We build special machines to order, and several small hardware makers now want the same job done: two studs riveted into a steel strap. I'd like one standard enclosed rotary assembly machine for it, about twelve a year, with parts and workshop time under €30,000 each. Similar links will follow, so allow for 0.2 kg a link and 1 kg a loaded workholder.

The strap is 120 x 3 mm, 22 wide at the head and 10 at the tail. Its two holes are 33.5 apart, the outer one 12 from the head end. Each stud is 24 across and 14 long, with a 5 mm semi-tubular spigot 6 long that takes about 7 kN to roll over. Whatever takes the force of one rivet must stand 12 kN. I want 500 links an hour, two shifts a day. Every rivet gets checked and bad links are kept apart. The operator loads studs from outside while it runs. Straps can sit inside, but then one fill must last ten minutes. Good links leave on a belt that reaches at least 700 mm past the cabinet, and people will lean on its end, so count on 250 N there.

Customers have 230 V single phase and 6 bar air; keep the draw to 700 W. The body gets 1.3 x 1.3 m of floor, not counting the stud infeed and the belt. Keep it under 700 kg, and let two people move it across a workshop floor. Everything that moves is behind clear guards, and opening any door stops it.

The designer's answer:

**What one link every seven seconds asks for**

500 an hour is 7.2 s a link. The jobs are: load strap, load two studs, make two rivets, gauge, unload. That is seven stations. Riveting is the only heavy load; the rest is tens of newtons.

**Design decisions**

1. **Twelve nests, 30° apart.** Eight would hold seven stations. But I want both stud lanes parallel, with their lifters on one line, so that one base carries both. That needs R − R cos(step) = 33.5.
   - Eight nests give R = 114, with the inner stud at R81, over the indexer's 170 mm flange.
   - Sixteen give R = 440. The table grows by about 380 to 1,470, over the floor limit.
   - Twelve give R = 250 and 216.5, lanes 125 apart and a 540 mm dial.

   Nests are separate dowelled plates, so a strap of another width needs new nests, not a new dial.

2. **A cam indexer turns the dial.** A servo table needs an encoder and a servo drive to hold position; a cam locks by shape and costs less.
   - Inertia: solid disc 15.5 kg plus twelve 1 kg nests, 0.56 + 0.65 = 1.2 kg m².
   - A 93 rpm cam indexes in three quarters of a turn, 0.48 s. With a common cam law the peak is 12.6 rad/s², so 15 N m against 55 rated.
   - The 0.37 kW gearmotor drives through a 1:1 toothed belt and a 15 N m overload clutch. An inverter makes its three phases from the single-phase supply.

3. **Two presses, each with its own rivet.** One press with two punches needs 14 kN and can't tell a bad rivet by its force. A plain air cylinder for 12 kN at 6 bar needs a 160 mm bore, and the axes are 125 apart. Air-over-oil boosters are 100 square and fit. A load cell sits above each punch.

4. **The riveting force stays out of the dial, and nearly all of it out of the table.** Fixed anvils stand in a groove under the dial. The force closes through a ground base, four 38.1 mm columns and a crown. The worst column takes 24 kN × 0.92 × 0.60 = 13.2 kN, which is 157 MPa in its M12 thread (84.3 mm²). So the table can be 19 mm steel, 168 kg gross. Twice that thickness would break the mass limit.

5. **Studs come in from below.** Vibratory tracks bring them lying down; a quarter curve stands them up. An acetal shuttle takes one to the lifter, which pushes its spigot up through the strap under a fixed shoe. A pick-and-place would need a traverse, a lift and a gripper a lane, against two plain cylinders here. Loose studs then slide on a stainless skid to the anvils.

6. **Straps are drawn from under a stack.** Two 360 mm stems hold 120. The stack weighs about 4.7 kg, so friction on both faces of the lowest strap is about 28 N at 0.3. The pusher pulls 82 N at 2 bar, low enough to spare a jammed blade.

7. **Gauge and reject.** Three probes touch both rivet heads and the strap between them, which is the datum. For a bad link the belt runs backward and drops it down a chute into a drawer.

8. **Unloading by air.** A gripper takes the strap's tail, which sticks out of the nest. The lift stops after 50 mm over the dial and uses all 120 over the belt.

9. **The belt's overhang.** Brackets near the table edge push up; two flat ties 124.5 mm behind them pull down. With 250 N at the tip, belt fully stretched, the lever is 865 mm: 870 N a tie and 8 MPa in the 152.4 x 38.1 tube. Brackets alone would have to take that moment in thin folded feet.

10. **Guard and cabinet.** A welded tube frame carries the table. Above it stand 45 mm slotted profile and 5 mm polycarbonate. Eight doors, two a side, have a coded switch for each pair. The two cabinet doors and the reject drawer are in the same circuit: a key lock alone wouldn't stop the index drive behind the doors, and a hand may reach past the open drawer and up the chute. Each has an inductive safety switch that looks at its steel from 2 mm away. The drawer's sits 340 mm behind the front and lets go before the drawer is 15 mm out. A two-channel relay drops the contactors, the inverter's torque and the air; check valves hold the platens up.

**Force needed and force available**

- Press: 7 kN; 10 rated, 12 peak.
- Shuttle: about 2 N of friction under the queue; 86.
- Lifter: 0.5 N of stud plus easing in the spigot; 100.
- Gauge: about 7 N of moving weight and 6 N of probes; 206 up, 245 down.
- Unloader lift: under 10 N; 86. Traverse: 157 available for a light carriage.
- Gripper: a 0.2 kg link has its centre about 58 mm outside the grip, so the 16 mm wide vees take 8 N at one end and 6 N at the other. At 45° that spreads each finger with 7 N; 28 a jaw.
- Belt: a few links; 3 N m at the roller.

**Making twelve a year**

- No castings or moulds: stock plate, laser-cut and drilled in jigs, serves the cost aim.
- Aluminium 6061 for station plates; hard anodising where studs or straps rub.
- Nests from pre-hardened 42CrMo4; punches and anvils from hardened O1, for two shifts.
- Press plates ground, with column sockets bored in one set-up.
- Cabinet sheet laser-cut, folded and powder-coated.
- Bought: indexer, motors, boosters, cylinders, feeders, rail, gripper, sensors, controls, feet and castors.

**Cables and tubes**

Eleven valves sit on one island behind the control plate. Tubes and leads rise through rubber-lined holes in the table; moving heads get free loops. Service unit and safety valve hang outside at the rear, within reach.

**Assembly and service**

1. Weld and paint the frame; fit feet, castors, cabinet door switches, panels and control plate.
2. Bolt down the table with its guard posts; fit indexer and motor.
3. Fit chute, press base, escapements, skid and strap feeder, which lie under or beside the dial.
4. Lower the dial; fit shoe and anvils.
5. Fit press crown, feeders and gauge; align them in dwell.
6. Mount conveyor, unloader, drawer and service cover, then guard rails, doors and panes.
7. Pipe, wire, test the stop circuit, run parts.

An anvil comes out at the rear once its riser is slid away. Each door lifts off alone. Peel shims set rivet height.

**Check against the brief**

The model below doesn't yet have the tunnels called for here, and it can't be released until they are in.

- 500 an hour: met on paper against 7.2 s; the longest job, the unloader's, has 2.9 s of strokes, and the cam's turn takes 0.65 s; the cycle's steps, with time for switching, add up to 6.3 s, 570 an hour.
- Ten minutes of straps: met, 120 × 6.3 s = 12.6 min.
- Studs loaded from outside: met, but a lane holds only about 42, some four minutes. I accept that to save the cost of bowl feeders.
- 12 kN a rivet: met, 157 MPa at the worst column thread against 464 for a countersunk screw of class 8.8; the tightening torque that keeps the joint closed over two shifts has to be worked out before release.
- Rivet check and sorting: to be tested.
- 0.2 kg link, 1 kg nest: met for grip and dial torque; the moment on the traverse's slider, up to 11.5 N m while the lift presses on its stop (121 N × 95 mm), is to be checked against its rating.
- Belt reach: met, 805 mm at its shortest. 250 N: met, 8 MPa in the tube and 22 MPa in the ties' M6 screws; even with the conveyor's own weight that is far below the 235 at which mild steel yields.
- Floor: met, 1.13 x 1.14 m over feet and rear air lines.
- Mass: estimated 620 kg, to be weighed.
- Moving it: castors rated 4 × 250 kg; the push is to be tested.
- 230 V: met. 6 bar air: met, since 5 bar or less gives every force needed above. 700 W: to be measured; ratings add up to 370 + 50 + 25 + 101 = 546 W before losses, but the clutch limits the index motor to 15 N m × 9.7 rad/s = 146 W in running.
- Two shifts: wear to be tested.
- Doors stop it: met by the circuit, which takes in the eight guard doors, the two cabinet doors and the drawer; stopping time to be tested, since nothing holds them shut while the machine runs down, and so is whether gauge and unloader lift sink without air. A hand at 1.6 m/s reaches the gripper in 0.08 s, and the strap pusher, whose rod comes to about 25 mm behind its door's outer face, in under 0.02 s; if the stop takes longer, the doors need locks, and whichever of the two sinks without air needs a check valve.
- Moving parts behind guards: missed. The openings for tracks (about 245 x 370) and belt (320 x 180) let an arm in, and the dial is about 250 mm behind them; the unloader's gripper comes to about 130 mm behind the belt's. They need tunnels before sale; length and clear height have to be worked out from an arm's reach, around the feeders, the cables under the belt and the doors' swing. The drawer's switch guards the way up the chute, so emptying it interrupts the run. The belt's outer length and the tracks run in the open, as their jobs require, but the brief excepts neither: they need covers, or the buyer's agreement, which has yet to be asked for.
- €30,000: not costed. Cam indexer, hand-laid studs, stock plate and air cylinders serve it.

design.py (build123d, millimetres) builds the pieces and their assembly, and ends with product, the parts list, where each made piece names the folder of its shop programs. Part 1 of 6:

FILE: design.py
"""Enclosed rotary assembly machine: a twelve-nest dial that rivets two studs into a strap and lays the link on a belt."""

import math
from collections import defaultdict
from contextlib import contextmanager

from build123d import *


UP, DOWN, XP, XN, YP, YN = (0, 0, 1), (0, 0, -1), (1, 0, 0), (-1, 0, 0), (0, 1, 0), (0, -1, 0)


def both(v):
    return (-v, v)


def grid(xs, ys):
    return [(x, y) for x in xs for y in ys]


def polar(r, angle):
    return (r * math.cos(math.radians(angle)), r * math.sin(math.radians(angle)))


def moved(points, by):
    return [(x + by[0], y + by[1]) for x, y in points]


def turned(points, angle):
    c, s = polar(1, angle)
    return [(x * c - y * s, x * s + y * c) for x, y in points]


def on(points, z):
    return [(x, y, z) for x, y in points]


# ---------------------------------------------------------------- stock and standards
GA18, GA16, GA14, GA12, GA11 = 1.21, 1.52, 1.9, 2.66, 3.04  # sheet gauges
IN3_16, IN1_4, IN3_8, IN1_2, IN5_8, IN3_4, IN7_8, IN1, IN1_1_2, IN2 = 4.76, 6.35, 9.53, 12.7, 15.88, 19.05, 22.225, 25.4, 38.1, 50.8
PITCH = {3: 0.5, 4: 0.7, 5: 0.8, 6: 1, 8: 1.25, 10: 1.5, 12: 1.75, 16: 2, 20: 2.5}  # ISO 261, coarse
CLEAR = {3: 3.4, 4: 4.5, 5: 5.5, 6: 6.6, 8: 9, 10: 11, 12: 13.5, 16: 17.5}  # ISO 273, medium
CAP_HEAD = {3: 5.5, 4: 7, 5: 8.5, 6: 10, 8: 13, 10: 16, 12: 18}  # ISO 4762
BUTTON_HEAD = {4: 7.6, 5: 9.5, 6: 10.5, 10: 17.5}  # ISO 7380
SUNK_HEAD = 2.24  # ISO 10642, times the thread
KEY = {3: 2.5, 4: 3, 5: 4, 6: 5, 8: 6, 10: 8, 12: 10}  # hexagon keys of cap screws
SMALL_KEY = {4: 2.5, 5: 3, 6: 4, 8: 5, 10: 6, 12: 8}  # of button and countersunk screws
NUTS = {4: (7, 3.2), 5: (8, 4.7), 6: (10, 3), 8: (13, 4), 10: (16, 5), 12: (17, 4), 16: (24, 8), 20: (30, 10), 22: (27, 4)}  # across flats, height
RIVET_NUTS, RIVET_NUT_HEAD = {4: (6, 9, 10, 4.5), 5: (7, 10, 12, 5.5)}, 1  # hole, head, length under it, thread
DOWEL, DOWEL_L, DOWEL_SEAT = 6, 20, 5.98  # ISO 2338, m6; the hole that it is pressed into
PRESS_DOWEL, PRESS_DOWEL_L, PRESS_DOWEL_SEAT = 10, 30, 9.98
WASHER_T, WASHER_M5, WASHER_M12, SHIM = 1.6, (5.3, 10, 1), (13, 24, 2.5), 1
LEAD_IN = 0.5

# ---------------------------------------------------------------- cabinet
LENGTH, WIDTH = 1090, 1030
Z_FRAME, Z_TABLE, TABLE_T = 115, 750, IN3_4
Z_UNDER = Z_TABLE - TABLE_T
POST, RAIL, TUBE_R = IN2, 44.45, 4
TUBE_WALL = 3
SETBACK = (POST - RAIL) / 2
POST_X, POST_Y = (LENGTH - POST) / 2, (WIDTH - POST) / 2
BAY_X, BAY_Y = LENGTH / 2 - POST, WIDTH / 2 - POST
PAD, PAD_T = (50, 36), IN1_2
PAD_AT = 190
Z_LOW_RAIL, Z_TOP_RAIL = Z_FRAME + RAIL / 2, Z_UNDER - PAD_T - RAIL / 2
BAY_H, Z_BAY = Z_TOP_RAIL - Z_LOW_RAIL - RAIL, (Z_TOP_RAIL + Z_LOW_RAIL) / 2
MULLION_X = -172
TABLE_SCREWS = grid(both(PAD_AT), both(POST_Y)) + grid(both(POST_X), both(PAD_AT))

FOOT_PLATE, FOOT_PLATE_T = (170, 190), IN1_2
Z_FOOT_PLATE = Z_FRAME - FOOT_PLATE_T
FOOT_D, FOOT_H, FOOT_STEM, FOOT_TOP, FOOT_WASHER = 90, 32, 20, 150, (21, 37, 3)
CASTOR_AT, CASTOR_HOLES = (80, 135), grid(both(25), both(30))
CASTOR_PLATE, CASTOR_WHEEL, CASTOR_TREAD, CASTOR_H, CASTOR_TRAIL = (68, 80, 4), 75, 32, 100, 20
FLOOR_SCREW = (145, 70)  # from the cabinet's corner
FLOOR_SCREWS = grid(both(LENGTH / 2 - FLOOR_SCREW[0]), both(WIDTH / 2 - FLOOR_SCREW[1]))

DOOR_PLAY = 0.8  # in height, for the welded frame's tolerance
PANEL_T, PANEL_H = GA16, BAY_H - 2 * WASHER_T - DOOR_PLAY
PANEL_DEPTH, PANEL_SCREW_IN, PANEL_SCREW_Z = 22, 12, 170  # return flanges, which spring by the frame's tolerance, and their screws
SWITCH_PANEL = (-BAY_X, MULLION_X - RAIL / 2)
DRAWER_PANEL = (MULLION_X + RAIL / 2, BAY_X)
RECESS, RECESS_DEPTH, RECESS_AT = 172, 40, (-340, 536)
ISOLATOR, ISOLATOR_HOLES = 72, grid(both(27), both(27))
FAN, FAN_T, FAN_BORE, FAN_AT = 140, 25, 135, (-340, 274)
FAN_HOLES = grid(both(62.25), both(62.25))  # 140 mm fan
FAN_GUARD_T = 3  # on the inside
GRILLE_RINGS, GRILLE_SLOT, GRILLE_WEB = (12, 20.5, 29, 37.5, 46, 54.5, 63), 6, 3
VENT, VENT_PITCH, VENT_AT = (120, 6), 14, (200, 150)  # air outlet
GLAND_AT, INLET_HOLE = (-330, -190), 20.3  # on the rear panel
COVER_SCREWS, COVER_LAP = (-400, 0, 400), 12  # service cover

CABINET_HINGE_GAP, CABINET_PIVOT = 4.5, (14, 11)
CABINET_DOOR_W = BAY_Y - CABINET_HINGE_GAP - 1.5
CABINET_PIVOT_Y = BAY_Y - CABINET_HINGE_GAP - CABINET_PIVOT[0]
CABINET_SWING = 118
WELD_NUT, WELD_NUT_H, WELD_NUT_HOLE = 11, 5, 8  # DIN 929, M6: across flats, height, hole for its pilot
PIVOT_SCREW = (5, 14)  # thread and overall length
PULL, PULL_CUT, PULL_DEPTH, PULL_FROM_EDGE = (38, 132), (30, 112), 17, 40
MAGNET_CATCH, MAGNET_SCREWS = (90, 20, 14), both(32)
LOCK_Y, LOCK_DEPTH, LOCK_THROW, LOCK_SCREWS = BAY_Y - CABINET_HINGE_GAP - CABINET_DOOR_W + PULL_FROM_EDGE, 12, 10, grid((0,), both(15))
BOLT_W, BOLT_TIP, BOLT_HOLE, BOLT_DEPTH = 14, 7, 8.5, LOCK_DEPTH + GA11 / 2  # each lock shoots a bolt into the top rail

DRAWER_X, DRAWER_Z, DRAWER_CUT = 180, 571, (450, 172)
DRAWER_BOX, Z_DRAWER_BOX = (400, 350, 110), 495
SLIDE_L, SLIDE_H, SLIDE_T, SLIDE_TRAVEL = 350, 35, 12.7, 245
SLIDE_Y, Z_SLIDE = -497, 550
SLIDE_FIXED, SLIDE_MOVING = [(60, 9), (325, -9), (60, -9), (325, 9)], (30, 300)
HANGER_L, HANGER_FLANGE, Z_HANGER = 310, 24, 530
HANGER_Y = SLIDE_Y + SLIDE_L - HANGER_L / 2
HANGER_X = (DRAWER_X - DRAWER_BOX[0] / 2 - SLIDE_T, DRAWER_X + DRAWER_BOX[0] / 2 + SLIDE_T + GA14)
HANGER_SCREW = (14, 120)
HANGER_SCREWS = grid([x - HANGER_SCREW[0] for x in HANGER_X], [HANGER_Y + y for y in both(HANGER_SCREW[1])])

# ---------------------------------------------------------------- controls
BACK_X, BACK_Y, BACK_W, BACK_FLANGE = -150, 50, 740, 32
Z_FLOOR = Z_FRAME + GA16
BACK_H = Z_UNDER - Z_FLOOR
BACK_SCREW = (19, 300)
BACK_SCREWS = [(BACK_X + BACK_SCREW[0], BACK_Y + y) for y in both(BACK_SCREW[1])]
Z_CONTROL, Z_POWER, Z_DUCTS, Z_LOOM = 520, 320, (620, 420), 690
DIN_L, DUCT_L, DUCT, DUCT_PITCH, RAIL_SCREW = 660, 660, (40, 50), 20, 315
WINDOW, WINDOW_R, WINDOWS = (200, 44), 12, (-160, 80, 300)
MODULES = {  # y on the rail, width, height, depth
    "Controller": (250, 200, 90, 85),
    "Safety relay": (110, 68, 100, 115),
    "Power supply": (40, 63, 125, 113),
    "Field terminals": (-120, 230, 56, 45),
    "Fibre amplifier": (-250, 20, 70, 60),
    "Inverter": (180, 72, 142, 130),
    "Contactor": (0, 45, 80, 85),
    "Breaker": (-160, 36, 85, 75),
    "Mains terminals": (-230, 48, 56, 45),
}
CONTACTOR_PITCH, BREAKER_PITCH = 60, 40
VALVES, VALVE_PITCH, VALVE_AT, VALVE_SCREWS = 11, 19, (50, 515), grid(both(115), both(45))
MANIFOLD, VALVE_PORTS = (250, 110, 30), (9, 21)
AIR_INLET_AT = (BACK_X + GA12 + MANIFOLD[2] / 2, VALVE_AT[1] - Z_BAY)  # on the rear panel; service unit and safety valve hang outside it
AIR_UNIT_AT, SAFETY_VALVE_AT, AIR_LEADS_AT = (230, AIR_INLET_AT[1]), (65, AIR_INLET_AT[1]), (125, 230)
AIR_UNIT_SCREWS, SAFETY_VALVE_SCREWS = grid(both(60), (0,)), grid(both(30), both(40))
BUSH_HOLE, BUSH_WALL = 20, 1.5
EARTH_STUDS, EARTH_WASHER, LUG = ((-290, 215), (-130, 215)), (5.3, 10, 0.6), (20, 0.8, 5)  # the lug's length, tongue and barrel
WELD_STUD = (6.5, 1, 10)  # ISO 13918, M5: flange, its thickness, length
DOOR_EARTH, PANEL_EARTH, FRAME_EARTH, TABLE_EARTH = 70, (-220, 400), 330, (-270, -330)
REAR_EARTH, FLOOR_EARTH, DRAWER_EARTH, COVER_EARTH = (-400, -170), (-400, -290), (-115, 300), (-380, -116)

# ---------------------------------------------------------------- indexer and dial
INDEXER_H, INDEXER_D, INDEXER_BASE, INDEXER_BASE_T = 135, 200, 230, 16
INDEXER_SCREWS, INDEXER_DOWELS = grid(both(70), both(97)), grid((-100,), both(70))
TURRET_BORE, TURRET_D, TURRET_FLANGE, TURRET_ROLLER, TURRET_REACH = 80, 100, 170, 19, 85
CAM_X, CAM_Z, CAM_SHAFT, CAM_JOURNAL, CAM_ENDS = 110, 55, 20, 25, (-152, 130)
Z_CAM = Z_TABLE + CAM_Z
INDEX_TEETH, INDEX_CENTRES, INDEX_BELT_W, PULLEY_Y, PULLEY_HUB = 40, 200, 15, -103, 12  # HTD 5M
INDEX_BELT_Y = PULLEY_Y - PULLEY_HUB - 10
KEY_Y, SHAFT_KEY = -116, (6, 20, 3.5)  # DIN 6885
Z_MOTOR = Z_CAM - INDEX_CENTRES
MOTOR_BRACKET, MOTOR_BRACKET_Y, MOTOR_BOLTS = (170, 80, 62), -100, grid(both(50), both(50))
MOTOR_BRACKET_SCREW, MOTOR_BRACKET_R, MOTOR_EARTH = (60, 44), IN3_8, (-72, -68)
MOTOR_BRACKET_SCREWS = [(CAM_X + x, MOTOR_BRACKET_Y + MOTOR_BRACKET_SCREW[1]) for x in (-MOTOR_BRACKET_SCREW[0], 0, MOTOR_BRACKET_SCREW[0])]
PULLEY_GUARD_W, PULLEY_GUARD_Y, PULLEY_GUARD_FOOT, PULLEY_GUARD_SCREWS = 92, -156, 18, grid(both(30), (11,))
UPPER_GUARD, LOWER_GUARD = (96, 66, 40), (170, 44, 44)  # height, depth, depth of the side toward the indexer
FLAG_D, FLAG_LOW, FLAG_Y, FLAG_DWELL = 60, 46, 110, 90
SENSOR_BRACKET, SENSOR_X, SENSOR_FOOT = (40, 70, 32), CAM_X + 55, grid((20,), both(13))
SENSOR_Y, FLAG_SENSOR, SENSOR_L = FLAG_Y + IN1_2 / 2, CAM_X + FLAG_D / 2 + 5, 45
SAFETY_SENSOR_L, SAFETY_GAP = 65, 2  # a safety switch looks at the steel of each cabinet door and of the drawer
SAFETY_LEAD = SAFETY_GAP + SAFETY_SENSOR_L + 6  # from that steel to the switch's lead
CABINET_SKIN, DRAWER_SIDE = SETBACK + PANEL_T - LENGTH / 2, DRAWER_X + DRAWER_BOX[0] / 2
CABINET_SENSORS, DRAWER_SENSOR = grid((-488,), both(75)), (-172, 588)  # x and y of the brackets; y and z in the hanger
CABINET_SENSOR_SCREWS = [screw for place in CABINET_SENSORS for screw in moved(SENSOR_FOOT, place)]

NESTS = 12
STEP = 360 / NESTS
DIAL_D, DIAL_T, DIAL_BORE = 540, 25, 100
Z_DIAL = Z_TABLE + INDEXER_H + DIAL_T
DIAL_SCREWS, DIAL_DOWEL = [polar(68, 15 + 60 * k) for k in range(6)], [polar(68, 45)]
DIAL_GROOVE, DIAL_WEB = (201, 264), 8  # the anvils stand in this groove
R_OUTER = 250
R_INNER = R_OUTER * math.cos(math.radians(STEP))
R_RIVETS = (R_INNER + R_OUTER) / 2
STUD_D, STUD_L, STUD_BORE = 24, 14, 24.5
SPIGOT_D, SPIGOT_L, SPIGOT_BORE = 5, 6, 3.4  # semi-tubular, rolled over by about 7 kN
STRAP, STRAP_HEAD, STRAP_TAIL, STRAP_T, RIVET_H = (142, 262), 22, 10, 3, 1
NEST, NEST_W, NEST_FLOOR, SLOT_PLAY = (182, 268), 54, 5, 0.4
NEST_T = NEST_FLOOR + STRAP_T
NEST_SCREWS, NEST_DOWELS = grid((233,), both(19)), grid((192,), both(17))  # from the dial's axis
STRAP_STOP = [(STRAP[0] - DOWEL / 2, 0)]  # the pusher lays the strap's tail against this pin
Z_STRAP = Z_DIAL + NEST_FLOOR
Z_STUD = Z_STRAP - STUD_L
Z_RIVET = Z_STRAP + STRAP_T + RIVET_H

# ---------------------------------------------------------------- air cylinders, ISO 6432
ROUND = {  # bore: barrel, cap diameter, cap length, nose, nose length, rod, rod's stand-out, thread length, length less stroke
    16: (17.3, 20, 12, 16, 17, 6, 22, 16, 52),
    25: (26.5, 30, 17, 22, 22, 10, 28, 22, 64),
}
ROD_THREAD = {bore: row[7] for bore, row in ROUND.items()}
ROD_NUT = {bore: row[6] + 1 for bore, row in ROUND.items()}
NOSE_NUT, CLOCKING = {16: (22, 6), 25: (27, 7)}, 0.75  # across flats, height; half a turn either way brings the ports round, and the nut locks them there
NOSE_GAP = {bore: h + CLOCKING for bore, (_, h) in NOSE_NUT.items()}
ROD_SEAT = {bore: ROD_NUT[bore] + NUTS[row[5]][1] - NOSE_GAP[bore] for bore, row in ROUND.items()}  # from the mounting face to what the rod carries, which a thin nut locks
PORT_SIZE = {16: "M5", 25: "G1/8"}
PORT_THREAD = {"M5": (5, 0.8, 5), "G1/8": (9.73, 0.907, 7)}  # diameter, pitch, depth
ELBOW = {"M5": (8, 10, 22, 18, 9), "G1/8": (13, 14, 30, 22, 11)}  # a flow control's hexagon, body and height; where the tube leaves it, along it and above its port

# ---------------------------------------------------------------- infeed
LANES = (0, R_OUTER * math.sin(math.radians(STEP)))
LANE_MID = LANES[1] / 2
INFEED_W, INFEED_X, FEEDER_PLATE_X, DECK_X = 210, (-760, -190), (-775, -410), (-400, -190)
Z_INFEED, Z_FEEDER_PLATE = Z_TABLE + IN1_2, 878
INFEED_SCREWS = grid((-415, -320), both(86))  # x on the machine, y from the middle of the lanes
INFEED_DOWELS, INFEED_SPARE = [(-393, -86), (-345, 86)], grid((-633,), both(73))
FEEDER_SLOTS, FEEDER_SLOT = grid((-658, -437), both(20)), (9, 14)  # y from each lane
STUDS, STUD_ROD, Z_STUD_TOP = grid((-748, -572), both(79)), 220, 898
LEGS, LEG = grid((-371, -262), both(94)), IN3_4
TRACK_W, TRACK_T, Z_TRACK, TRACK_LOAD = 57.15, IN7_8, 1070, 170  # studs are laid into the open length at the outer end
CHANNEL, CHANNEL_DEPTH = STUD_D + 0.4, 15  # the walls rise past the studs' axis, so that none can turn
TRACK_BAR = 31.75
Z_LID, LID_SCREWS = Z_TRACK - TRACK_T + TRACK_BAR, grid((-860, -675, -490), both(20))
LIFT_STROKE, SHUTTLE_STROKE = 60, 75
LIFT_X = -R_INNER
FOOT_X = LIFT_X - SHUTTLE_STROKE
CURVE_R, CURVE_IN = 185, 156
QUEUE_R = CURVE_R - CHANNEL_DEPTH + STUD_D / 2
CURVE_X, Z_CURVE = FOOT_X - QUEUE_R, Z_TRACK - CURVE_R
CURVE_TIES = [polar((CURVE_IN + CURVE_R - CHANNEL_DEPTH) / 2, a) for a in (6, 45, 84)]
CURVE_FOOT = grid((CURVE_X + (CURVE_IN + CURVE_R) / 2,), both(CHANNEL / 2 + IN5_8 / 2))
TRACK_X = (-1045, CURVE_X - 1.5)
GUIDE_R, GUIDE_W, GUIDE_EARS = QUEUE_R + STUD_D / 2 + 0.6, 13, (35, 80)  # a rib over the whole curve keeps the studs from tipping
GUIDE_SCREWS = [polar(GUIDE_R + GUIDE_W / 2, a) for a in GUIDE_EARS]
FEEDER_X, FEEDER, FEEDER_LEAN, FEEDER_SHAKE = -572, (140, 45, 94), 12, 0.4
Z_FEEDER = Z_TRACK - TRACK_T - FEEDER[2]
RISER, RISERS, TRACK_SCREWS = IN1_1_2, both(52), grid(both(55), both(20))
CARRIER, CARRIER_SCREWS = (-932, -610), (-750, -640)
FEEDER_BOX, FEEDER_BOXES, FEEDER_BOX_SCREWS = (158, 64, 95), (-853, -693), both(35)
Z_SHUTTLE = Z_STUD - LIFT_STROKE
SHUTTLE_H, SHUTTLE_W, SHUTTLE_NOSE, SHUTTLE_PLAY = STUD_L + SPIGOT_L, 36, 16, 0.3
ESCAPEMENT_X, ESCAPEMENT_W, ESCAPEMENT_FLOOR = (DECK_X[0], -195), 60, 15
Z_DECK, Z_COVER = Z_SHUTTLE - ESCAPEMENT_FLOOR, Z_SHUTTLE + SHUTTLE_H + SHUTTLE_PLAY
ESCAPEMENT_SCREWS, SHUTTLE_ROD = grid((-360, -283), both(24)), 7
COVER_END, COVER_HOLE = -DIAL_D / 2 - 2, STUD_D + 1  # cover, curve and their screws lift straight off past the dial
LIFTER_D, STUD_DROP = 14, 0.5
FIBRE_X, FIBRE_Z = FOOT_X, 10
CURVE_LEG = Z_CURVE - Z_COVER - IN3_16
SHOE_R, SHOE_SPAN, SHOE_AT, SHOE_POST_R = (224, 243), (143, 187), 168, 305
Z_SHOE = Z_STRAP + STRAP_T + 1
SHOE_SCREWS, SHOE_POST_SCREWS = grid((R_RIVETS,), both(9)), grid([SHOE_POST_R + x for x in both(11)], (0,))
SKID_R, SKID_SPAN, SKID_AT, SKID_POSTS = (204, 261), (83, 187), 135, (165, 105)  # the loose studs slide on it from lifter to anvil
SKID_SCREWS, Z_SKID = grid((R_RIVETS,), both(11)), Z_STUD - STUD_DROP - IN1_4

# ---------------------------------------------------------------- strap feeder; x is the radius from the dial's axis
STRAP_AT, PUSH_STROKE = 240, 140
BED_X, BED_W, BED_T = (272, 412), 54, 21
Z_STRAP_WAY = Z_STRAP + 0.5  # a strap steps down into the nest
Z_BED = Z_STRAP_WAY + STRAP_T + 0.5  # the gate lets one strap pass
STRUT_X, STRUT_LEAN, STRUT_FOOT, STRUT_NECK = (289, 389), 50, 40, 50
MAGAZINE_FOOT, MAGAZINE_L, MAGAZINE_SCREW = 60, 30, 21
MAGAZINE_H, TAIL_STEM, HEAD_STEM, STEM_T, STEM_WEB = 360, 17.462, 28.575, 15.875, 4  # two grooved stems hold 120 straps, for twelve minutes
MAGAZINE_WALL, STEM_SCREWS = STRAP[0] + PUSH_STROKE - BED_X[0] - SLOT_PLAY - STEM_WEB, (8, 50)
LEVEL_SENSOR, NEST_SENSOR, NEST_SENSOR_GAP = 29, 10, 1.5  # above the bed: one calls for straps at the last ten, one's bracket looks into the nest
STRAP_BASE, STRAP_BASE_SCREWS = ((272, 406), 70), grid((318, 360), (-56,))
STRAP_DOWELS = [(306, -25), (372, -76)]
Z_PUSHER, PUSHER_BAR = 866, 2  # 82 N draws a strap from under the full stack, and a jammed one bends neither blade nor rod
BLADE_TIP, BLADE_SPARE, BLADE_DROP = STRAP[1] + PUSH_STROKE, 6, 66  # two nuts on the rod set how far the blade pushes
BLADE_FLANGE = STRUT_X[1] - IN1_2 / 2 + PUSH_STROKE + ROD_SEAT[25] + BLADE_SPARE

# ---------------------------------------------------------------- press
PRESSES = (polar(R_OUTER, 4 * STEP), polar(R_INNER, 3 * STEP))
PRESS_AT, PRESS_PLATE, PRESS_CORNER = (-15, 288), (550, 240), 12
COLUMNS, COLUMN_D = grid(both(238), both(85)), IN1_1_2
COLUMN_SOCKET, COLUMN_PILOT = 30, 5  # pilots put the crown over the base, and dowels the base to the dial
PRESS_SCREWS, PRESS_DOWELS = grid(both(180), (-30, 95)), grid(both(215), (30,))
PRESS_AXES = moved(PRESSES, (-PRESS_AT[0], -PRESS_AT[1]))
PRESS_T, Z_CROWN = 37.5, 1120  # both plates are ground from 38.1
Z_PRESS_BASE = Z_TABLE + PRESS_T
PRESS_STROKE, COLLAR_SPARE = 75, 2  # the booster's own end stops the punch; the collars catch the platen when it is uncoupled
BOOSTER, BOOSTER_H, BOOSTER_ROD, BOOSTER_BOLTS = 100, 400, 25, grid(both(38), both(38))
RESERVOIR, RESERVOIR_AT, RESERVOIR_Z = 68, 96, (160, 465)
Z_BOOSTER, SPACER_D = 1220, IN7_8
GUIDE_RODS, GUIDE_ROD, GUIDE_ROD_L, GUIDE_SOCKET = grid(both(28), (95,)), 20, 195, 5
PRESS_BUSH = (GUIDE_ROD, 26, 40, 32, 3)  # bore, outside, length, flange, its thickness
PLATEN, PLATEN_T = (96, -48, 117), 25
Z_PLATEN = Z_CROWN + PRESS_T + PRESS_BUSH[4] + PRESS_STROKE + COLLAR_SPARE - GUIDE_ROD_L + GUIDE_SOCKET
COLLAR_D, COLLAR_T = 31, 12
LOAD_CELL, LOAD_CELL_H = 56, 25
FLOATING_D, FLOATING_L, RAM_THREAD = 45, 38, 14  # a floating joint keeps side loads off cell and rod
PUNCH_D, PUNCH_FLANGE, PUNCH_FLANGE_T, PUNCH_SEAT, PUNCH_SCREWS = 14, 44, 10, 4, grid(both(15), (0,))
PUNCH_PIP = 1.3  # it flares the spigot
PUNCH_L = Z_PLATEN - PLATEN_T + PUNCH_SEAT - SHIM - PRESS_STROKE - Z_RIVET  # a peel shim under its flange sets the height of the rivet
ANVIL_TIP, ANVIL_TIP_L, ANVIL_GAP = 22, 25, 0.1
ANVIL_FLANGE, ANVIL_FLANGE_T, ANVIL_SCREWS = 50, 10, grid(both(18), (0,))
ANVIL_RISER = 20  # with this slid out, the anvil drops clear of skid and dial
Z_ANVIL = Z_PRESS_BASE + ANVIL_RISER + SHIM  # a peel shim sets the anvil's gap
ANVIL_L = Z_STUD - ANVIL_GAP - Z_ANVIL

# ---------------------------------------------------------------- gauge
GAUGE_X, GAUGE_BACK, GAUGE_W, Z_GAUGE_HEAD, GAUGE_STROKE = 292, 494, 150, 1240, 100
Z_GAUGE_BASE = Z_TABLE + IN1_2
GAUGE_SCREWS, GAUGE_DOWELS = grid((335, 470), both(55)), grid((400,), both(55))
GUSSET = ((GAUGE_X + IN5_8, Z_GAUGE_BASE), (490, Z_GAUGE_BASE), (490, 940), (365, Z_GAUGE_HEAD - 5), (GAUGE_X + IN5_8, Z_GAUGE_HEAD - 5))
GUSSET_FOOT, GUSSET_SCREWS, UPRIGHT_FOOT = (340, 460), (810, 910, 1010), both(50)
GAUGE_RAIL_L, GAUGE_RAIL_H, Z_GAUGE_RAIL, GAUGE_RAIL_SCREWS = 170, 16, 1130, (-60, -20, 20, 60)  # miniature 15
CARRIAGE_SCREWS, Z_CARRIAGE = grid(both(10), both(12.5)), Z_GAUGE_RAIL + GAUGE_STROKE / 2
GAUGE_SLIDE_W, GAUGE_SLIDE_T, Z_GAUGE_ARM = 44, 19, 1085
GAUGE_AXIS = GAUGE_X - GAUGE_RAIL_H - GAUGE_SLIDE_T / 2
Z_GAUGE_SLIDE = Z_GAUGE_HEAD + IN5_8 - ROD_SEAT[25]
GAUGE_HEAD, GAUGE_HEAD_SCREWS = ((242, GAUGE_X + IN5_8), 80), grid((GAUGE_X + IN5_8 / 2,), both(28))
GAUGE_ARM_X, GAUGE_ARM_W, GAUGE_ARM_SCREWS = (206, GAUGE_X - GAUGE_RAIL_H), 36, grid((GAUGE_AXIS,), both(12))
PROBE_D, PROBE_L, PROBE_FOOT, PROBE_PUSH = 8, 115, 10, 3  # a good rivet pushes its probe in by 3 of its 10 mm
PROBES = grid((R_INNER, R_RIVETS, R_OUTER), (0,))  # one for each rivet; the middle one stands on the strap and is their datum

# ---------------------------------------------------------------- conveyor
BELT_X, Z_ROLLER, HEAD_Y, TAIL_Y = 38, 808, -1305, -305
BELT_W, BELT_T, ROLLER_D, ROLLER_L, JOURNAL = 150, 1.5, 40, 151, 12
ROLLER_CROWN = (70, 0.3)  # straight over this length, then falling by so much: the belt centres itself
BEARING, BEARING_SEAT, BEARING_JOURNAL, BEARING_FLOAT = (12, 28, 8), 27.98, 12.01, 0.4  # 6001, in an N7 seat on a k5 journal
CONVEYOR_BED, CONVEYOR_BED_Y = (152.4, IN1_1_2), (-1276, -328)
CONVEYOR_BED_WALL = IN1_4
SIDE_T, SIDE_H = IN3_8, 42
SIDE_IN, SIDE_OUT = CONVEYOR_BED[0] / 2, CONVEYOR_BED[0] / 2 + SIDE_T
HEAD_PLATE_Y, SIDE_RAIL_Y, TAIL_PLATE_Y = (-1328, -1031), (-1024, -371.5), (-371, -284)
TAKE_UP = (-6, 14)  # the head plates slide in to fit the belt, and out to stretch it by as much as 1.3%
HEAD_SCREWS, SIDE_SCREWS, TAIL_SCREWS = (-1145, -1072), (-960, -770, -580), (-361, -340)
JACK, JACK_H, JACK_L, JACK_Y, JACK_STOP_Y, JACK_SCREWS = 15.875, 36, 50, -1014, -1041, both(11)  # a screw on each side rail pushes its head plate out
BRACKET_Y, BRACKET, BRACKET_HOLES, BRACKET_SCREW, BRACKET_SLOT = -475, (50, 72, 36), both(10), 23, 6
BRACKET_SCREWS = grid([BELT_X + x for x in both(SIDE_OUT + BRACKET_SCREW)], (BRACKET_Y,))
TIE_Y, TIE_W, TIE_T, TIE_FEET = sum(TAIL_SCREWS) / 2, 44, IN3_8, both(14)  # the inner brackets are flat ties, screwed down through the table
TIE_SCREWS = grid([BELT_X + x for x in both(SIDE_OUT + TIE_T / 2)], [TIE_Y + y for y in TIE_FEET])
BELT_MOTOR_AT, BELT_MOTOR, BELT_MOTOR_BOLTS = (40, -75), 80, grid(both(33), both(33))  # from the head roller
DRIVE_TEETH, DRIVE_BELT_W, DRIVE_HUB, DRIVE_GAP, SHAFT_FLAT = 20, 9, 9, 3, 5
DRIVE_CENTRES = math.hypot(*BELT_MOTOR_AT)
DRIVE_STUB = DRIVE_GAP + DRIVE_HUB + 15
DRIVE_PLATE = (240, -126)  # its apron, from the outer end and below the roller
DRIVE_COVER, DRIVE_COVER_R, STANDOFF, STANDOFFS = 160, 12, 40, [(118, -40), (-8, -50)]
SPEED_BOX, SPEED_BOX_AT, SPEED_BOX_SCREWS = (62, 95, 42), (178, -53), grid(both(20), (-10,))
SPEED_BOX_WAY = (SPEED_BOX_AT[0], SPEED_BOX_AT[1] - 30)
BELT_LINKS = (-520, -1150)
Z_BELT = Z_ROLLER + ROLLER_D / 2 + BELT_T
CHUTE, CHUTE_FLARE, CHUTE_Y, CHUTE_FOOT, CHUTE_SCREWS = (112, 110, 80), 14, -200, 24, both(35)  # reject chute

# ---------------------------------------------------------------- unloader
BRIDGE_W, BRIDGE_Y, Z_BRIDGE, BRIDGE_SLOT = 220, (-440, -285), 975, (74, -412)
BRIDGE_MID, BRIDGE_EAVES = sum(BRIDGE_Y) / 2, 3
BRIDGE_SCREWS = grid(both(BRIDGE_W / 2 - IN1_2 / 2), both(58))
BRIDGE_DOWELS = grid(both(BRIDGE_W / 2 - IN1_2 / 2), (0,))
BELT_SENSOR, BARRIER_IN = (-425, 842), 6
TRAVERSE_X, TRAVERSE_Y, TRAVERSE, TRAVERSE_STROKE = 95, (-440, -100), (56, 30), 200
TRAVERSE_SCREWS = grid(both(18), (-425, -300))
GRIP_Y, JAW_STROKE, JAW_SHUT = -170, 5, 4  # the jaws meet the strap before their stroke ends
PICK_STROKE, UNLOAD_STROKE = 50, 120  # over the dial the wrist lands on a stop; the whole stroke brings the link to 1.5 over the belt
PICK_STOP, STOP_BAR, STOP_BAR_SCREWS = (0, GRIP_Y + 27), ((-14, TRAVERSE_X + TRAVERSE[0] / 2), (-153, -102)), grid(both(18), (-115,))
Z_TRAVERSE, Z_SLIDER, Z_ARM = Z_BRIDGE + IN1_2, 1030, 1090
COLUMN_SCREWS, ARM_X, ARM_W = grid(both(15), (0,)), (-40, 121), 36
LIFT_RODS, LIFT_ROD, LIFT_ROD_L = grid(both(26), (0,)), 8, 160
LIFT_BUSH = (LIFT_ROD, 12, 20, 16, 2)
WRIST, LIFT_SPARE = (both(33), (-14, 35)), 3
Z_WRIST = Z_ARM + IN3_4 - ROD_SEAT[16] - LIFT_SPARE - IN5_8
GRIPPER, GRIPPER_SCREWS, JAW, PINION = (34, 24, 50), grid(both(11), (0,)), (4, 12, 14), 6
FINGER, FINGER_SCREWS, FINGER_VEE = (10, 16, 57), both(4), 2.5
Z_FINGER = Z_DIAL + 2 + PICK_STROKE
VEE_AT = Z_STRAP + STRAP_T / 2 + PICK_STROKE - Z_FINGER
Z_FINGER_SCREW = Z_WRIST - GRIPPER[2] - JAW[2] / 2 - 1

# ---------------------------------------------------------------- guard
PROFILE, SLOT, LIP, SLOT_W, SLOT_FLOOR, CORE = 45, 10.2, 4.5, 20, 9, 8.5  # 45 series, slot 10
SPAN_X, SPAN_Y = LENGTH - 2 * PROFILE, WIDTH - 2 * PROFILE
GUARD_POSTS = grid(both((LENGTH - PROFILE) / 2), both((WIDTH - PROFILE) / 2))
Z_POST, Z_MIDDLE, Z_ROOF = Z_TABLE + IN3_8, 1520, 1960
CROSS_X, SILL_SCREWS = -215, both(330)
PANE_T, PANE_IN, GASKET_IN, GASKET_SQUEEZE = IN3_16, 11, PROFILE / 2 - SLOT_FLOOR, 0.5
UPPER_H = Z_ROOF - PROFILE - Z_MIDDLE
BAR_W, BAR_T, BAR_GROOVE, BAR_PORT, DOOR_GAP = 32, 16, (7, 5.2), 4.2, 3
PIVOT_IN, PIVOT_PIN, PIVOT_DEPTH, PIVOT_HOLE = DOOR_GAP + BAR_W / 2, 16, 9, 6.1  # each door stands on a pin
SHOULDER, SHOULDER_THREAD, SHOULDER_SOCKET, DOOR_SPACER = 55, 9.5, 3, 6  # ISO 7379, its upper pivot; with this and the spacer out, the door lifts off
HINGE_HOLES, HANDLE_PITCH, SIDE_HANDLE, FRONT_HANDLE, STILE_HOLE, STILE_SEAM = (75, 105), 96, 224, 200, 4.5, 0.5  # from the stiles' ends
Z_DOOR_TOP = Z_MIDDLE - PROFILE - DOOR_SPACER - 0.4
TALL_DOOR, SHORT_DOOR = Z_DOOR_TOP - Z_TABLE - WASHER_T, Z_DOOR_TOP - Z_TABLE - PROFILE - WASHER_T
FRONT_SEAM = 50
WIDE_DOOR, END_DOOR = SPAN_X / 2 - 1.5 * DOOR_GAP, SPAN_Y / 2 - 1.5 * DOOR_GAP
FRONT_DOOR, TRACK_DOOR = END_DOOR - FRONT_SEAM, END_DOOR + FRONT_SEAM
BELT_NOTCH, TRACK_NOTCH = (337, 178), (272, 368)  # from the door's lower corner at the hinge
DOOR_SWING = 138
CATCH, CATCH_EAR, CATCH_SCREWS, STRIKE = (184, 26, 36), 4, both(28), (50, 26, 5)
STRIKE_AT, STRIKE_SCREWS = 35, both(17)  # from the latch end of each door rail
TABLE_PIVOTS = grid(both(SPAN_X / 2 - PIVOT_IN), (BAR_T / 2 - WIDTH / 2,)) + grid((BAR_T / 2 - LENGTH / 2,), both(SPAN_Y / 2 - PIVOT_IN))
TABLE_SILL_SCREWS = grid(SILL_SCREWS, ((WIDTH - PROFILE) / 2,)) + grid(((LENGTH - PROFILE) / 2,), SILL_SCREWS)
TABLE_DOWELS = INDEXER_DOWELS + moved(INFEED_DOWELS, (0, LANE_MID)) + turned(STRAP_DOWELS, STRAP_AT) + GAUGE_DOWELS + moved(BRIDGE_DOWELS, (BELT_X, BRIDGE_MID))
SCREEN, SCREEN_GLASS, SCREEN_CUT, SCREEN_AT = (222, 160, 10), (167, 96), (194, 132), (18, 1690)
SCREEN_SCREWS = grid(both(104), both(60))
BUTTONS, Z_BUTTONS, BUTTON_HOLE = [SCREEN_AT[0] + 66 * k for k in (1.5, 0.5, -0.5, -1.5)], 1566, 22.3  # start, stop, reset, and the emergency stop
LAMP_PLATE, LAMP_AT, LAMP_SCREWS, LAMP_PLATE_SCREW = 100, (55, 55), [polar(24, 45 + 120 * k) for k in range(3)], 86
LAMP_HOLE = 11
LAMP_D, LAMP_RING, LAMP_BASE_H, LAMP_TIER = 64, 76, 88, 62
LIGHT, LIGHT_Y, LIGHT_SCREWS = (460, 40, 34), 0, both(218)

# ---------------------------------------------------------------- cable holes in the table: x, y, diameter
INFEED_HOLE, STRAP_HOLE, CORNER_HOLE = (-380, -66, 35), (-127, -358, 45), (465, -430, 45)
GAUGE_HOLE, SPARE_HOLE, UNLOADER_HOLE = (420, -174, 22), (420, -379, 22), (287, -278, 22)
PRESS_HOLE, ROOF_HOLE, FLAG_HOLE, REAR_HOLE, BELT_HOLE = (-15, 437, 45), (-484, -454, 25), (330, 116, 22), (484, 454, 22), (BELT_X, -420, 22)
CABLE_WAYS = (INFEED_HOLE, STRAP_HOLE, UNLOADER_HOLE, PRESS_HOLE, ROOF_HOLE, FLAG_HOLE, REAR_HOLE, BELT_HOLE)  # each is lined from below with a rubber bush
LIFTER_WINDOW = ((-300, -196), (-20, 145))


# ================================================================ features
LOW = (Align.CENTER, Align.CENTER, Align.MIN)
HIGH = (Align.CENTER, Align.CENTER, Align.MAX)


def block(xs, ys, zs, mode=Mode.ADD):
    with Locations((xs[0], ys[0], zs[0])):
        Box(xs[1] - xs[0], ys[1] - ys[0], zs[1] - zs[0], align=Align.MIN, mode=mode)


def facing(points, way):
    return Locations(*[Plane(point, z_dir=way).location for point in points])


def bosses(points, way, d, height):
    with facing(points, way):
        Cylinder(d / 2, height, align=LOW)


def barrel(d, zs, mode=Mode.ADD):
    with Locations((0, 0, zs[0])):
        Cylinder(d / 2, zs[1] - zs[0], align=LOW, mode=mode)


def holes(points, way, d, depth):
    """Holes into a face that looks along way. A tapped hole is drawn at its thread's size."""
    with facing(points, way):
        Cylinder(d / 2, depth, align=HIGH, mode=Mode.SUBTRACT)


def blind(points, way, m, reach):
    """Tapped blind holes for screws that go in by reach, with room for the tap's lead."""
    holes(points, way, m, reach + 3.5 * PITCH[m])


def sunk(points, way, m, depth):
    holes(points, way, CLEAR[m], depth)
    with facing(points, way):
        Cone(m / 2, SUNK_HEAD * m / 2, (SUNK_HEAD - 1) * m / 2, align=HIGH, mode=Mode.SUBTRACT)


def lead_in(points, way, d):
    with facing(points, way):
        Cone(d / 2 - LEAD_IN, d / 2 + LEAD_IN, 2 * LEAD_IN, align=HIGH, mode=Mode.SUBTRACT)


def seats(points, way, d, depth):
    """Holes that locate a pin, bush, spigot or bearing, chamfered where it goes in."""
    holes(points, way, d, depth)
    lead_in(points, way, d)


def counterbored(points, way, m, depth, sink):
    holes(points, way, CLEAR[m], depth)
    holes(points, way, CAP_HEAD[m] + 1, sink)


def rivet_nut_holes(points, way, m):
    holes(points, way, RIVET_NUTS[m][0], TUBE_WALL)


def plate(xs, ys, t, corner=2):
    with BuildSketch() as outline:
        with Locations((sum(xs) / 2, sum(ys) / 2)):
            RectangleRounded(xs[1] - xs[0], ys[1] - ys[0], corner)
    extrude(outline.sketch, amount=t)


def pocket(xs, ys, zs, corner):
    with BuildSketch(Plane.XY.offset(zs[0])) as outline:
        with Locations((sum(xs) / 2, sum(ys) / 2)):
            RectangleRounded(xs[1] - xs[0], ys[1] - ys[0], corner)
    extrude(outline.sketch, amount=zs[1] - zs[0], mode=Mode.SUBTRACT)


def slots(points, d, travel, t, angle=0):
    with BuildSketch() as outline:
        with Locations(*points):
            SlotCenterToCenter(travel, d, rotation=angle)
    extrude(outline.sketch, amount=t, mode=Mode.SUBTRACT)


def flange(middle, out, length, t, height, up=1, r=None):
    """A square bend from the edge of a flat on z = 0; its inner radius r is t unless given, and height is measured outside."""
    r = r or t
    with BuildSketch(Plane((*middle, t / 2), x_dir=out, z_dir=Vector(out).cross(Vector(0, 0, up)))) as section:
        with Locations((0, r + t / 2)):
            Circle(r + t)
            Circle(r, mode=Mode.SUBTRACT)
            Rectangle(r + t, r + t, align=(Align.MIN, Align.MAX), mode=Mode.INTERSECT)
        with Locations((r, r + t / 2)):
            Rectangle(t, height - r - t, align=Align.MIN)
    extrude(section.sketch, amount=length / 2, both=True)


def tray(w, h, t, depth, sides=(XN, XP, YN, YP), r=None):
    """A sheet on z = 0, w by h outside, with the named sides folded up."""
    corner = t + (r or t)
    xs = (-w / 2 + corner * (XN in sides), w / 2 - corner * (XP in sides))
    ys = (-h / 2 + corner * (YN in sides), h / 2 - corner * (YP in sides))
    block(xs, ys, (0, t))
    for out in sides:
        if out[0]:
            flange((xs[out[0] > 0], sum(ys) / 2), out, ys[1] - ys[0], t, depth, r=r)
        else:
            flange((sum(xs) / 2, ys[out[1] > 0]), out, xs[1] - xs[0], t, depth, r=r)


def box_tube(w, h, length, wall=TUBE_WALL):
    with BuildSketch() as section:
        RectangleRounded(w, h, TUBE_R + wall - TUBE_WALL)
        RectangleRounded(w - 2 * wall, h - 2 * wall, TUBE_R - TUBE_WALL, mode=Mode.SUBTRACT)
    extrude(section.sketch, amount=length)


def revolved(half):
    """A body about z from its half section, given as (radius, z)."""
    with BuildSketch(Plane.XZ) as section:
        Polygon(*half, align=None)
    revolve(section.sketch, Axis.Z)


def shaft(d, length):
    r = d / 2
    revolved([(0, 0), (r - LEAD_IN, 0), (r, LEAD_IN), (r, length - LEAD_IN), (r - LEAD_IN, length), (0, length)])


def hexagon(across, zs, mode=Mode.ADD):
    with BuildSketch(Plane.XY.offset(zs[0])) as outline:
        RegularPolygon(across / 2, 6, major_radius=False)
    extrude(outline.sketch, amount=zs[1] - zs[0], mode=mode)


def sector(radii, angles):
    """A sketch of a ring between two angles that are less than 180 degrees apart."""
    with BuildSketch() as ring:
        Circle(radii[1])
        Circle(radii[0], mode=Mode.SUBTRACT)
        Polygon((0, 0), *[polar(3 * radii[1], a) for a in (angles[0], sum(angles) / 2, angles[1])], align=None, mode=Mode.INTERSECT)
    return ring.sketch


def from_x(points, x):
    return moved(points, (-x, 0))


def span(limits):
    return limits[1] - limits[0]


# ================================================================ cabinet
def make_frame_post():
    screw = RAIL / 2 - PANEL_SCREW_IN
    levels = [Z_BAY - Z_FRAME + z for z in both(PANEL_SCREW_Z)]
    with BuildPart() as post:
        box_tube(POST, POST, Z_UNDER - Z_FRAME)
        rivet_nut_holes([(POST / 2, -screw, z) for z in levels], XP, 5)
        rivet_nut_holes([(-screw, POST / 2, z) for z in levels], YP, 5)
    return post.part


def make_frame_rail(length):
    with BuildPart() as rail:
        box_tube(RAIL, RAIL, length)
    return rail.part


def make_frame_end_rail():
    with BuildPart() as rail:
        box_tube(RAIL, RAIL, 2 * BAY_Y)
        rivet_nut_holes([(-RAIL / 2, 0, BAY_Y + y) for y in COVER_SCREWS], XN, 5)
    return rail.part


def make_frame_door_rail():
    with BuildPart() as rail:
        box_tube(RAIL, RAIL, 2 * BAY_Y)
        holes([(CABINET_PIVOT[1] - RAIL / 2, RAIL / 2, BAY_Y + y) for y in both(CABINET_PIVOT_Y)], YP, 5.2, TUBE_WALL)
        holes([(BOLT_DEPTH - RAIL / 2, RAIL / 2, BAY_Y + y) for y in both(LOCK_Y)], YP, BOLT_HOLE + 0.5, TUBE_WALL)
        rivet_nut_holes([(PANEL_DEPTH + MAGNET_CATCH[1] / 2 - RAIL / 2, RAIL / 2, BAY_Y + y) for y in MAGNET_SCREWS], YP, 4)
    return rail.part


def make_mullion():
    with BuildPart() as mullion:
        box_tube(RAIL, RAIL, BAY_H)
        for way in (XN, XP):
            rivet_nut_holes([(way[0] * RAIL / 2, PANEL_SCREW_IN - RAIL / 2, BAY_H / 2 + z) for z in both(PANEL_SCREW_Z)], way, 5)
    return mullion.part


def make_table_pad():
    with BuildPart() as pad:
        plate(both(PAD[0] / 2), both(PAD[1] / 2), PAD_T)
        holes([(0, 0, PAD_T)], UP, 10, PAD_T)
    return pad.part


def make_foot_plate():
    t = FOOT_PLATE_T
    with BuildPart() as foot:
        plate((0, FOOT_PLATE[0]), (0, FOOT_PLATE[1]), t, 4)
        holes([(POST / 2, POST / 2, t)], UP, FOOT_STEM, t)
        holes(on(moved(CASTOR_HOLES, CASTOR_AT), t), UP, 8, t)
        holes([(*FLOOR_SCREW, t)], UP, 5, t)
    return foot.part


def make_cabinet_floor():
    with BuildPart() as floor:
        plate(both(BAY_X - 3), both(BAY_Y - 3), GA16, 5)
        holes(on(FLOOR_SCREWS + CABINET_SENSOR_SCREWS + [FLOOR_EARTH], GA16), UP, CLEAR[5], GA16)
        holes(on(BACK_SCREWS, GA16), UP, WELD_NUT_HOLE, GA16)
    return floor.part


def panel(bay):
    w = bay - 2 * RIVET_NUT_HEAD
    tray(w, PANEL_H, PANEL_T, PANEL_DEPTH)
    for way in (XN, XP):
        holes([(way[0] * w / 2, z, PANEL_SCREW_IN) for z in both(PANEL_SCREW_Z)], way, CLEAR[5], PANEL_T)


def on_panel(limits, at):
    """A place (x, z) on the belt side, as the panel between the limits sees it from inside."""
    return (sum(limits) / 2 - at[0], at[1] - Z_BAY)


def grille(centre, t):
    with BuildSketch() as rings:
        with Locations(centre):
            for r in GRILLE_RINGS[::-1]:
                Circle(r + GRILLE_SLOT / 2)
                Circle(r - GRILLE_SLOT / 2, mode=Mode.SUBTRACT)
            for angle in both(45):
                Rectangle(FAN, GRILLE_WEB, rotation=angle, mode=Mode.SUBTRACT)
    extrude(rings.sketch, amount=t, mode=Mode.SUBTRACT)


def make_switch_panel():
    (x, y), fan = on_panel(SWITCH_PANEL, RECESS_AT), on_panel(SWITCH_PANEL, FAN_AT)
    with BuildPart() as sheet:
        panel(span(SWITCH_PANEL))
        pocket([x + v for v in both(RECESS / 2)], [y + v for v in both(RECESS / 2)], (0, PANEL_T), 1)
        grille(fan, PANEL_T)
        holes(on(moved(FAN_HOLES, fan), PANEL_T), UP, CLEAR[4], PANEL_T)
    return sheet.part


def make_switch_recess():
    w = RECESS + 2 * PANEL_T
    with BuildPart() as recess:
        tray(w, w, PANEL_T, RECESS_DEPTH)
        holes([(0, 0, PANEL_T)], UP, 12, PANEL_T)
        holes(on(ISOLATOR_HOLES, PANEL_T), UP, CLEAR[4], PANEL_T)
    return recess.part


def make_drawer_panel():
    x, y = on_panel(DRAWER_PANEL, (DRAWER_X, DRAWER_Z))
    with BuildPart() as sheet:
        panel(span(DRAWER_PANEL))
        pocket([x + v for v in both(DRAWER_CUT[0] / 2)], [y + v for v in both(DRAWER_CUT[1] / 2)], (0, PANEL_T), 2)
    return sheet.part


def make_rear_panel():
    with BuildPart() as sheet:
        panel(2 * BAY_X)
        holes(on((GLAND_AT, AIR_INLET_AT), PANEL_T), UP, INLET_HOLE, PANEL_T)
        holes([(*AIR_LEADS_AT, PANEL_T)], UP, BUSH_HOLE, PANEL_T)
        holes(on(moved(AIR_UNIT_SCREWS, AIR_UNIT_AT) + moved(SAFETY_VALVE_SCREWS, SAFETY_VALVE_AT) + [REAR_EARTH], PANEL_T), UP, CLEAR[5], PANEL_T)
    return sheet.part


def make_service_cover():
    rails = (BAY_H + RAIL) / 2
    with BuildPart() as sheet:
        plate(both(BAY_Y - 2), both(rails + COVER_LAP), PANEL_T, 5)
        slots(grid(both(VENT_AT[0]), [VENT_AT[1] + VENT_PITCH * k for k in range(-3, 4)]), VENT[1], VENT[0], PANEL_T)
        holes(on(grid(COVER_SCREWS, both(rails)) + [COVER_EARTH], PANEL_T), UP, CLEAR[5], PANEL_T)
    return sheet.part


def make_cabinet_door():
    w = CABINET_DOOR_W
    with BuildPart() as door:
        tray(w, PANEL_H, PANEL_T, PANEL_DEPTH)
        pocket([w / 2 - PULL_FROM_EDGE + v for v in both(PULL_CUT[0] / 2)], both(PULL_CUT[1] / 2), (0, PANEL_T), 1)
        for way in (YN, YP):
            holes([(CABINET_PIVOT[0] - w / 2, way[1] * PANEL_H / 2, CABINET_PIVOT[1])], way, WELD_NUT_HOLE, PANEL_T)
            holes([(w / 2 - PULL_FROM_EDGE, way[1] * PANEL_H / 2, BOLT_DEPTH)], way, BOLT_HOLE, PANEL_T)
    return door.part

def make_lock_bolt():
    """Its origin is the middle of the lock; drawn back, its tip still lies in the door's flange."""
    tip = PANEL_H / 2 + LOCK_THROW + 0.5
    with BuildPart() as bolt:
        plate(both(BOLT_W / 2), (-24, PANEL_H / 2 - 4), GA11)
        plate(both(BOLT_TIP / 2), (0, tip), GA11, 3)
        holes(on(LOCK_SCREWS, GA11), UP, CLEAR[4], GA11)
    return bolt.part


def make_drawer_front():
    with BuildPart() as front:
        tray(DRAWER_CUT[0] - 4, DRAWER_CUT[1] - 4, PANEL_T, 12)
        pocket(both(PULL_CUT[1] / 2), both(PULL_CUT[0] / 2), (0, PANEL_T), 1)
    return front.part


def make_drawer_box():
    w, length, h = DRAWER_BOX
    front = -WIDTH / 2 + SETBACK + PANEL_T
    with BuildPart() as drawer:
        tray(w, length, GA18, h, (XN, XP, YP))
        for way in (XN, XP):
            holes([(way[0] * w / 2, SLIDE_Y + y - front - length / 2, Z_SLIDE - Z_DRAWER_BOX) for y in SLIDE_MOVING], way, CLEAR[4], GA18)
    return drawer.part


def make_drawer_hanger():
    h = Z_UNDER - Z_HANGER
    with BuildPart() as hanger:
        tray(HANGER_L, h, GA14, HANGER_FLANGE, (YP,))
        holes([(HANGER_Y - SLIDE_Y - x, Z_SLIDE + y - Z_HANGER - h / 2, GA14) for x, y in SLIDE_FIXED], UP, CLEAR[4], GA14)
        holes([(HANGER_Y - DRAWER_SENSOR[0], DRAWER_SENSOR[1] - Z_HANGER - h / 2, GA14)], UP, 12.3, GA14)  # safety switch, in the right-hand hanger
        holes([(x, h / 2, HANGER_SCREW[0]) for x in both(HANGER_SCREW[1])], YP, CLEAR[5], GA14)
    return hanger.part


def on_backplate(points):
    return [(y - BACK_Y, z - Z_FLOOR - BACK_H / 2, GA12) for y, z in points]


def make_backplate():
    ends = [BACK_Y + y for y in both(RAIL_SCREW)]
    with BuildPart() as back:
        tray(BACK_W, BACK_H, GA12, BACK_FLANGE, (YN, YP))
        for x, y, _ in on_backplate(grid(WINDOWS, (Z_LOOM,))):
            pocket([x + v for v in both(WINDOW[0] / 2)], [y + v for v in both(WINDOW[1] / 2)], (0, GA12), WINDOW_R)
        holes(on_backplate(grid(ends, (Z_CONTROL, Z_POWER, *Z_DUCTS)) + list(EARTH_STUDS)), UP, CLEAR[5], GA12)
        holes(on_backplate(moved(VALVE_SCREWS, VALVE_AT)), UP, CLEAR[5], GA12)
        for way in (YN, YP):
            holes([(x, way[1] * BACK_H / 2, BACK_SCREW[0]) for x in both(BACK_SCREW[1])], way, CLEAR[6], GA12)
    return back.part


PULLEY_GUARD_FEET = [(CAM_X + x, PULLEY_GUARD_Y - y) for x, y in PULLEY_GUARD_SCREWS]


def make_table():
    t = TABLE_T
    threads = {
        5: HANGER_SCREWS + [(BELT_X + x, CHUTE_Y + CHUTE_FOOT - 10) for x in CHUTE_SCREWS] + moved(SENSOR_FOOT, (SENSOR_X, SENSOR_Y)) + PULLEY_GUARD_FEET,
        6: BACK_SCREWS + TABLE_SILL_SCREWS,
        8: MOTOR_BRACKET_SCREWS + moved(INFEED_SCREWS, (0, LANE_MID)) + turned(STRAP_BASE_SCREWS, STRAP_AT) + GAUGE_SCREWS + BRACKET_SCREWS,
        10: INDEXER_SCREWS + moved(PRESS_SCREWS, PRESS_AT),
    }
    with BuildPart() as table:
        plate(both(LENGTH / 2), both(WIDTH / 2), t, 3)
        for x, y, d in (*CABLE_WAYS, CORNER_HOLE, GAUGE_HOLE, SPARE_HOLE):
            holes([(x, y, t)], UP, d, t)
        pocket(*LIFTER_WINDOW, (0, t), 10)
        pocket([CAM_X + x for x in both(42)], (INDEX_BELT_Y - 13, INDEX_BELT_Y + 13), (0, t), 10)
        pocket([BELT_X + x for x in both(CHUTE[0] / 2 - 3)], (CHUTE_Y - CHUTE[2], CHUTE_Y - 3), (0, t), 10)
        sunk(on(TABLE_SCREWS, t), UP, 10, t)
        holes(on(GUARD_POSTS, t), UP, CLEAR[10], t)
        holes(on(moved(BRIDGE_SCREWS, (BELT_X, BRIDGE_MID)), t), UP, CLEAR[6], t)
        sunk(on(TIE_SCREWS, 0), DOWN, 6, t)
        seats(on(TABLE_PIVOTS, t), UP, PIVOT_HOLE, t)
        seats(on(TABLE_DOWELS, t), UP, DOWEL_SEAT, t)
        seats(on(moved(PRESS_DOWELS, PRESS_AT), t), UP, PRESS_DOWEL_SEAT, t)
        blind([(*TABLE_EARTH, 0)], DOWN, 5, 7)
        for m, points in threads.items():
            holes(on(points, t), UP, m, t)
    return table.part


# ================================================================ index drive and dial
def make_motor_bracket():
    w, below, foot = MOTOR_BRACKET
    h = Z_UNDER - Z_MOTOR + below
    axis = (0, below - h / 2)
    with BuildPart() as bracket:
        tray(w, h, IN1_4, foot, (YP,), MOTOR_BRACKET_R)
        slots([axis], 40, 10, IN1_4, 90)  # the slots tension the belt
        slots(moved(MOTOR_BOLTS, axis), CLEAR[8], 10, IN1_4, 90)
        holes([(-MOTOR_EARTH[0], axis[1] + MOTOR_EARTH[1], IN1_4)], UP, 5, IN1_4)
        holes([(CAM_X - x, h / 2, MOTOR_BRACKET_SCREW[1]) for x, _ in MOTOR_BRACKET_SCREWS], YP, CLEAR[8], IN1_4)
    return bracket.part


def make_pulley_guard(h, depth, short):
    """Its front lies on z = 0, and it stands on its foot at y = 0; the side at +x may be the shorter."""
    t, half = GA18, PULLEY_GUARD_W / 2 - 2 * GA18
    with BuildPart() as guard:
        block(both(half), (2 * t, h - 2 * t), (0, t))
        for way, reach in ((XN, depth), (XP, short)):
            flange((way[0] * half, h / 2), way, h - 4 * t, t, reach)
        flange((0, h - 2 * t), YP, 2 * half, t, depth)
        flange((0, 2 * t), YN, 2 * half, t, PULLEY_GUARD_FOOT + t, up=-1)
        holes([(x, 0, -y) for x, y in PULLEY_GUARD_SCREWS], YN, CLEAR[5], t)
    return guard.part


def make_flag_cam():
    with BuildPart() as flag:
        barrel(FLAG_LOW, (0, IN1_2))
        extrude(sector((FLAG_LOW / 2 - 5, FLAG_D / 2), both(FLAG_DWELL / 2)), amount=IN1_2)
        seats([(0, 0, IN1_2)], UP, CAM_SHAFT, IN1_2)
        holes([(0, -FLAG_LOW / 2, IN1_2 / 2)], YN, 5, FLAG_LOW / 2)
    return flag.part


def make_sensor_bracket():
    w, h, foot = SENSOR_BRACKET
    with BuildPart() as bracket:
        tray(w, h, GA11, foot, (YN,))
        holes([(0, CAM_Z - h / 2, GA11)], UP, 12.3, GA11)
        holes([(y, -h / 2, x) for x, y in SENSOR_FOOT], YN, CLEAR[5], GA11)
    return bracket.part


def round_the_dial(points):
    return [point for k in range(NESTS) for point in turned(points, k * STEP)]


def make_dial():
    t = DIAL_T
    with BuildPart() as dial:
        barrel(DIAL_D, (0, t))
        with BuildSketch():
            Circle(DIAL_GROOVE[1])
            Circle(DIAL_GROOVE[0], mode=Mode.SUBTRACT)
        extrude(amount=t - DIAL_WEB, mode=Mode.SUBTRACT)
        seats([(0, 0, 0)], DOWN, DIAL_BORE, t)
        seats(on(DIAL_DOWEL, 0), DOWN, DOWEL, t)
        counterbored(on(DIAL_SCREWS, t), UP, 8, t, 9)
        seats(on(round_the_dial(NEST_DOWELS + STRAP_STOP), t), UP, DOWEL_SEAT, t)
        holes(on(round_the_dial([(R_INNER, 0), (R_OUTER, 0)]), t), UP, STUD_BORE, DIAL_WEB)
        holes(on(round_the_dial(NEST_SCREWS), t), UP, 5, DIAL_WEB)
    return dial.part
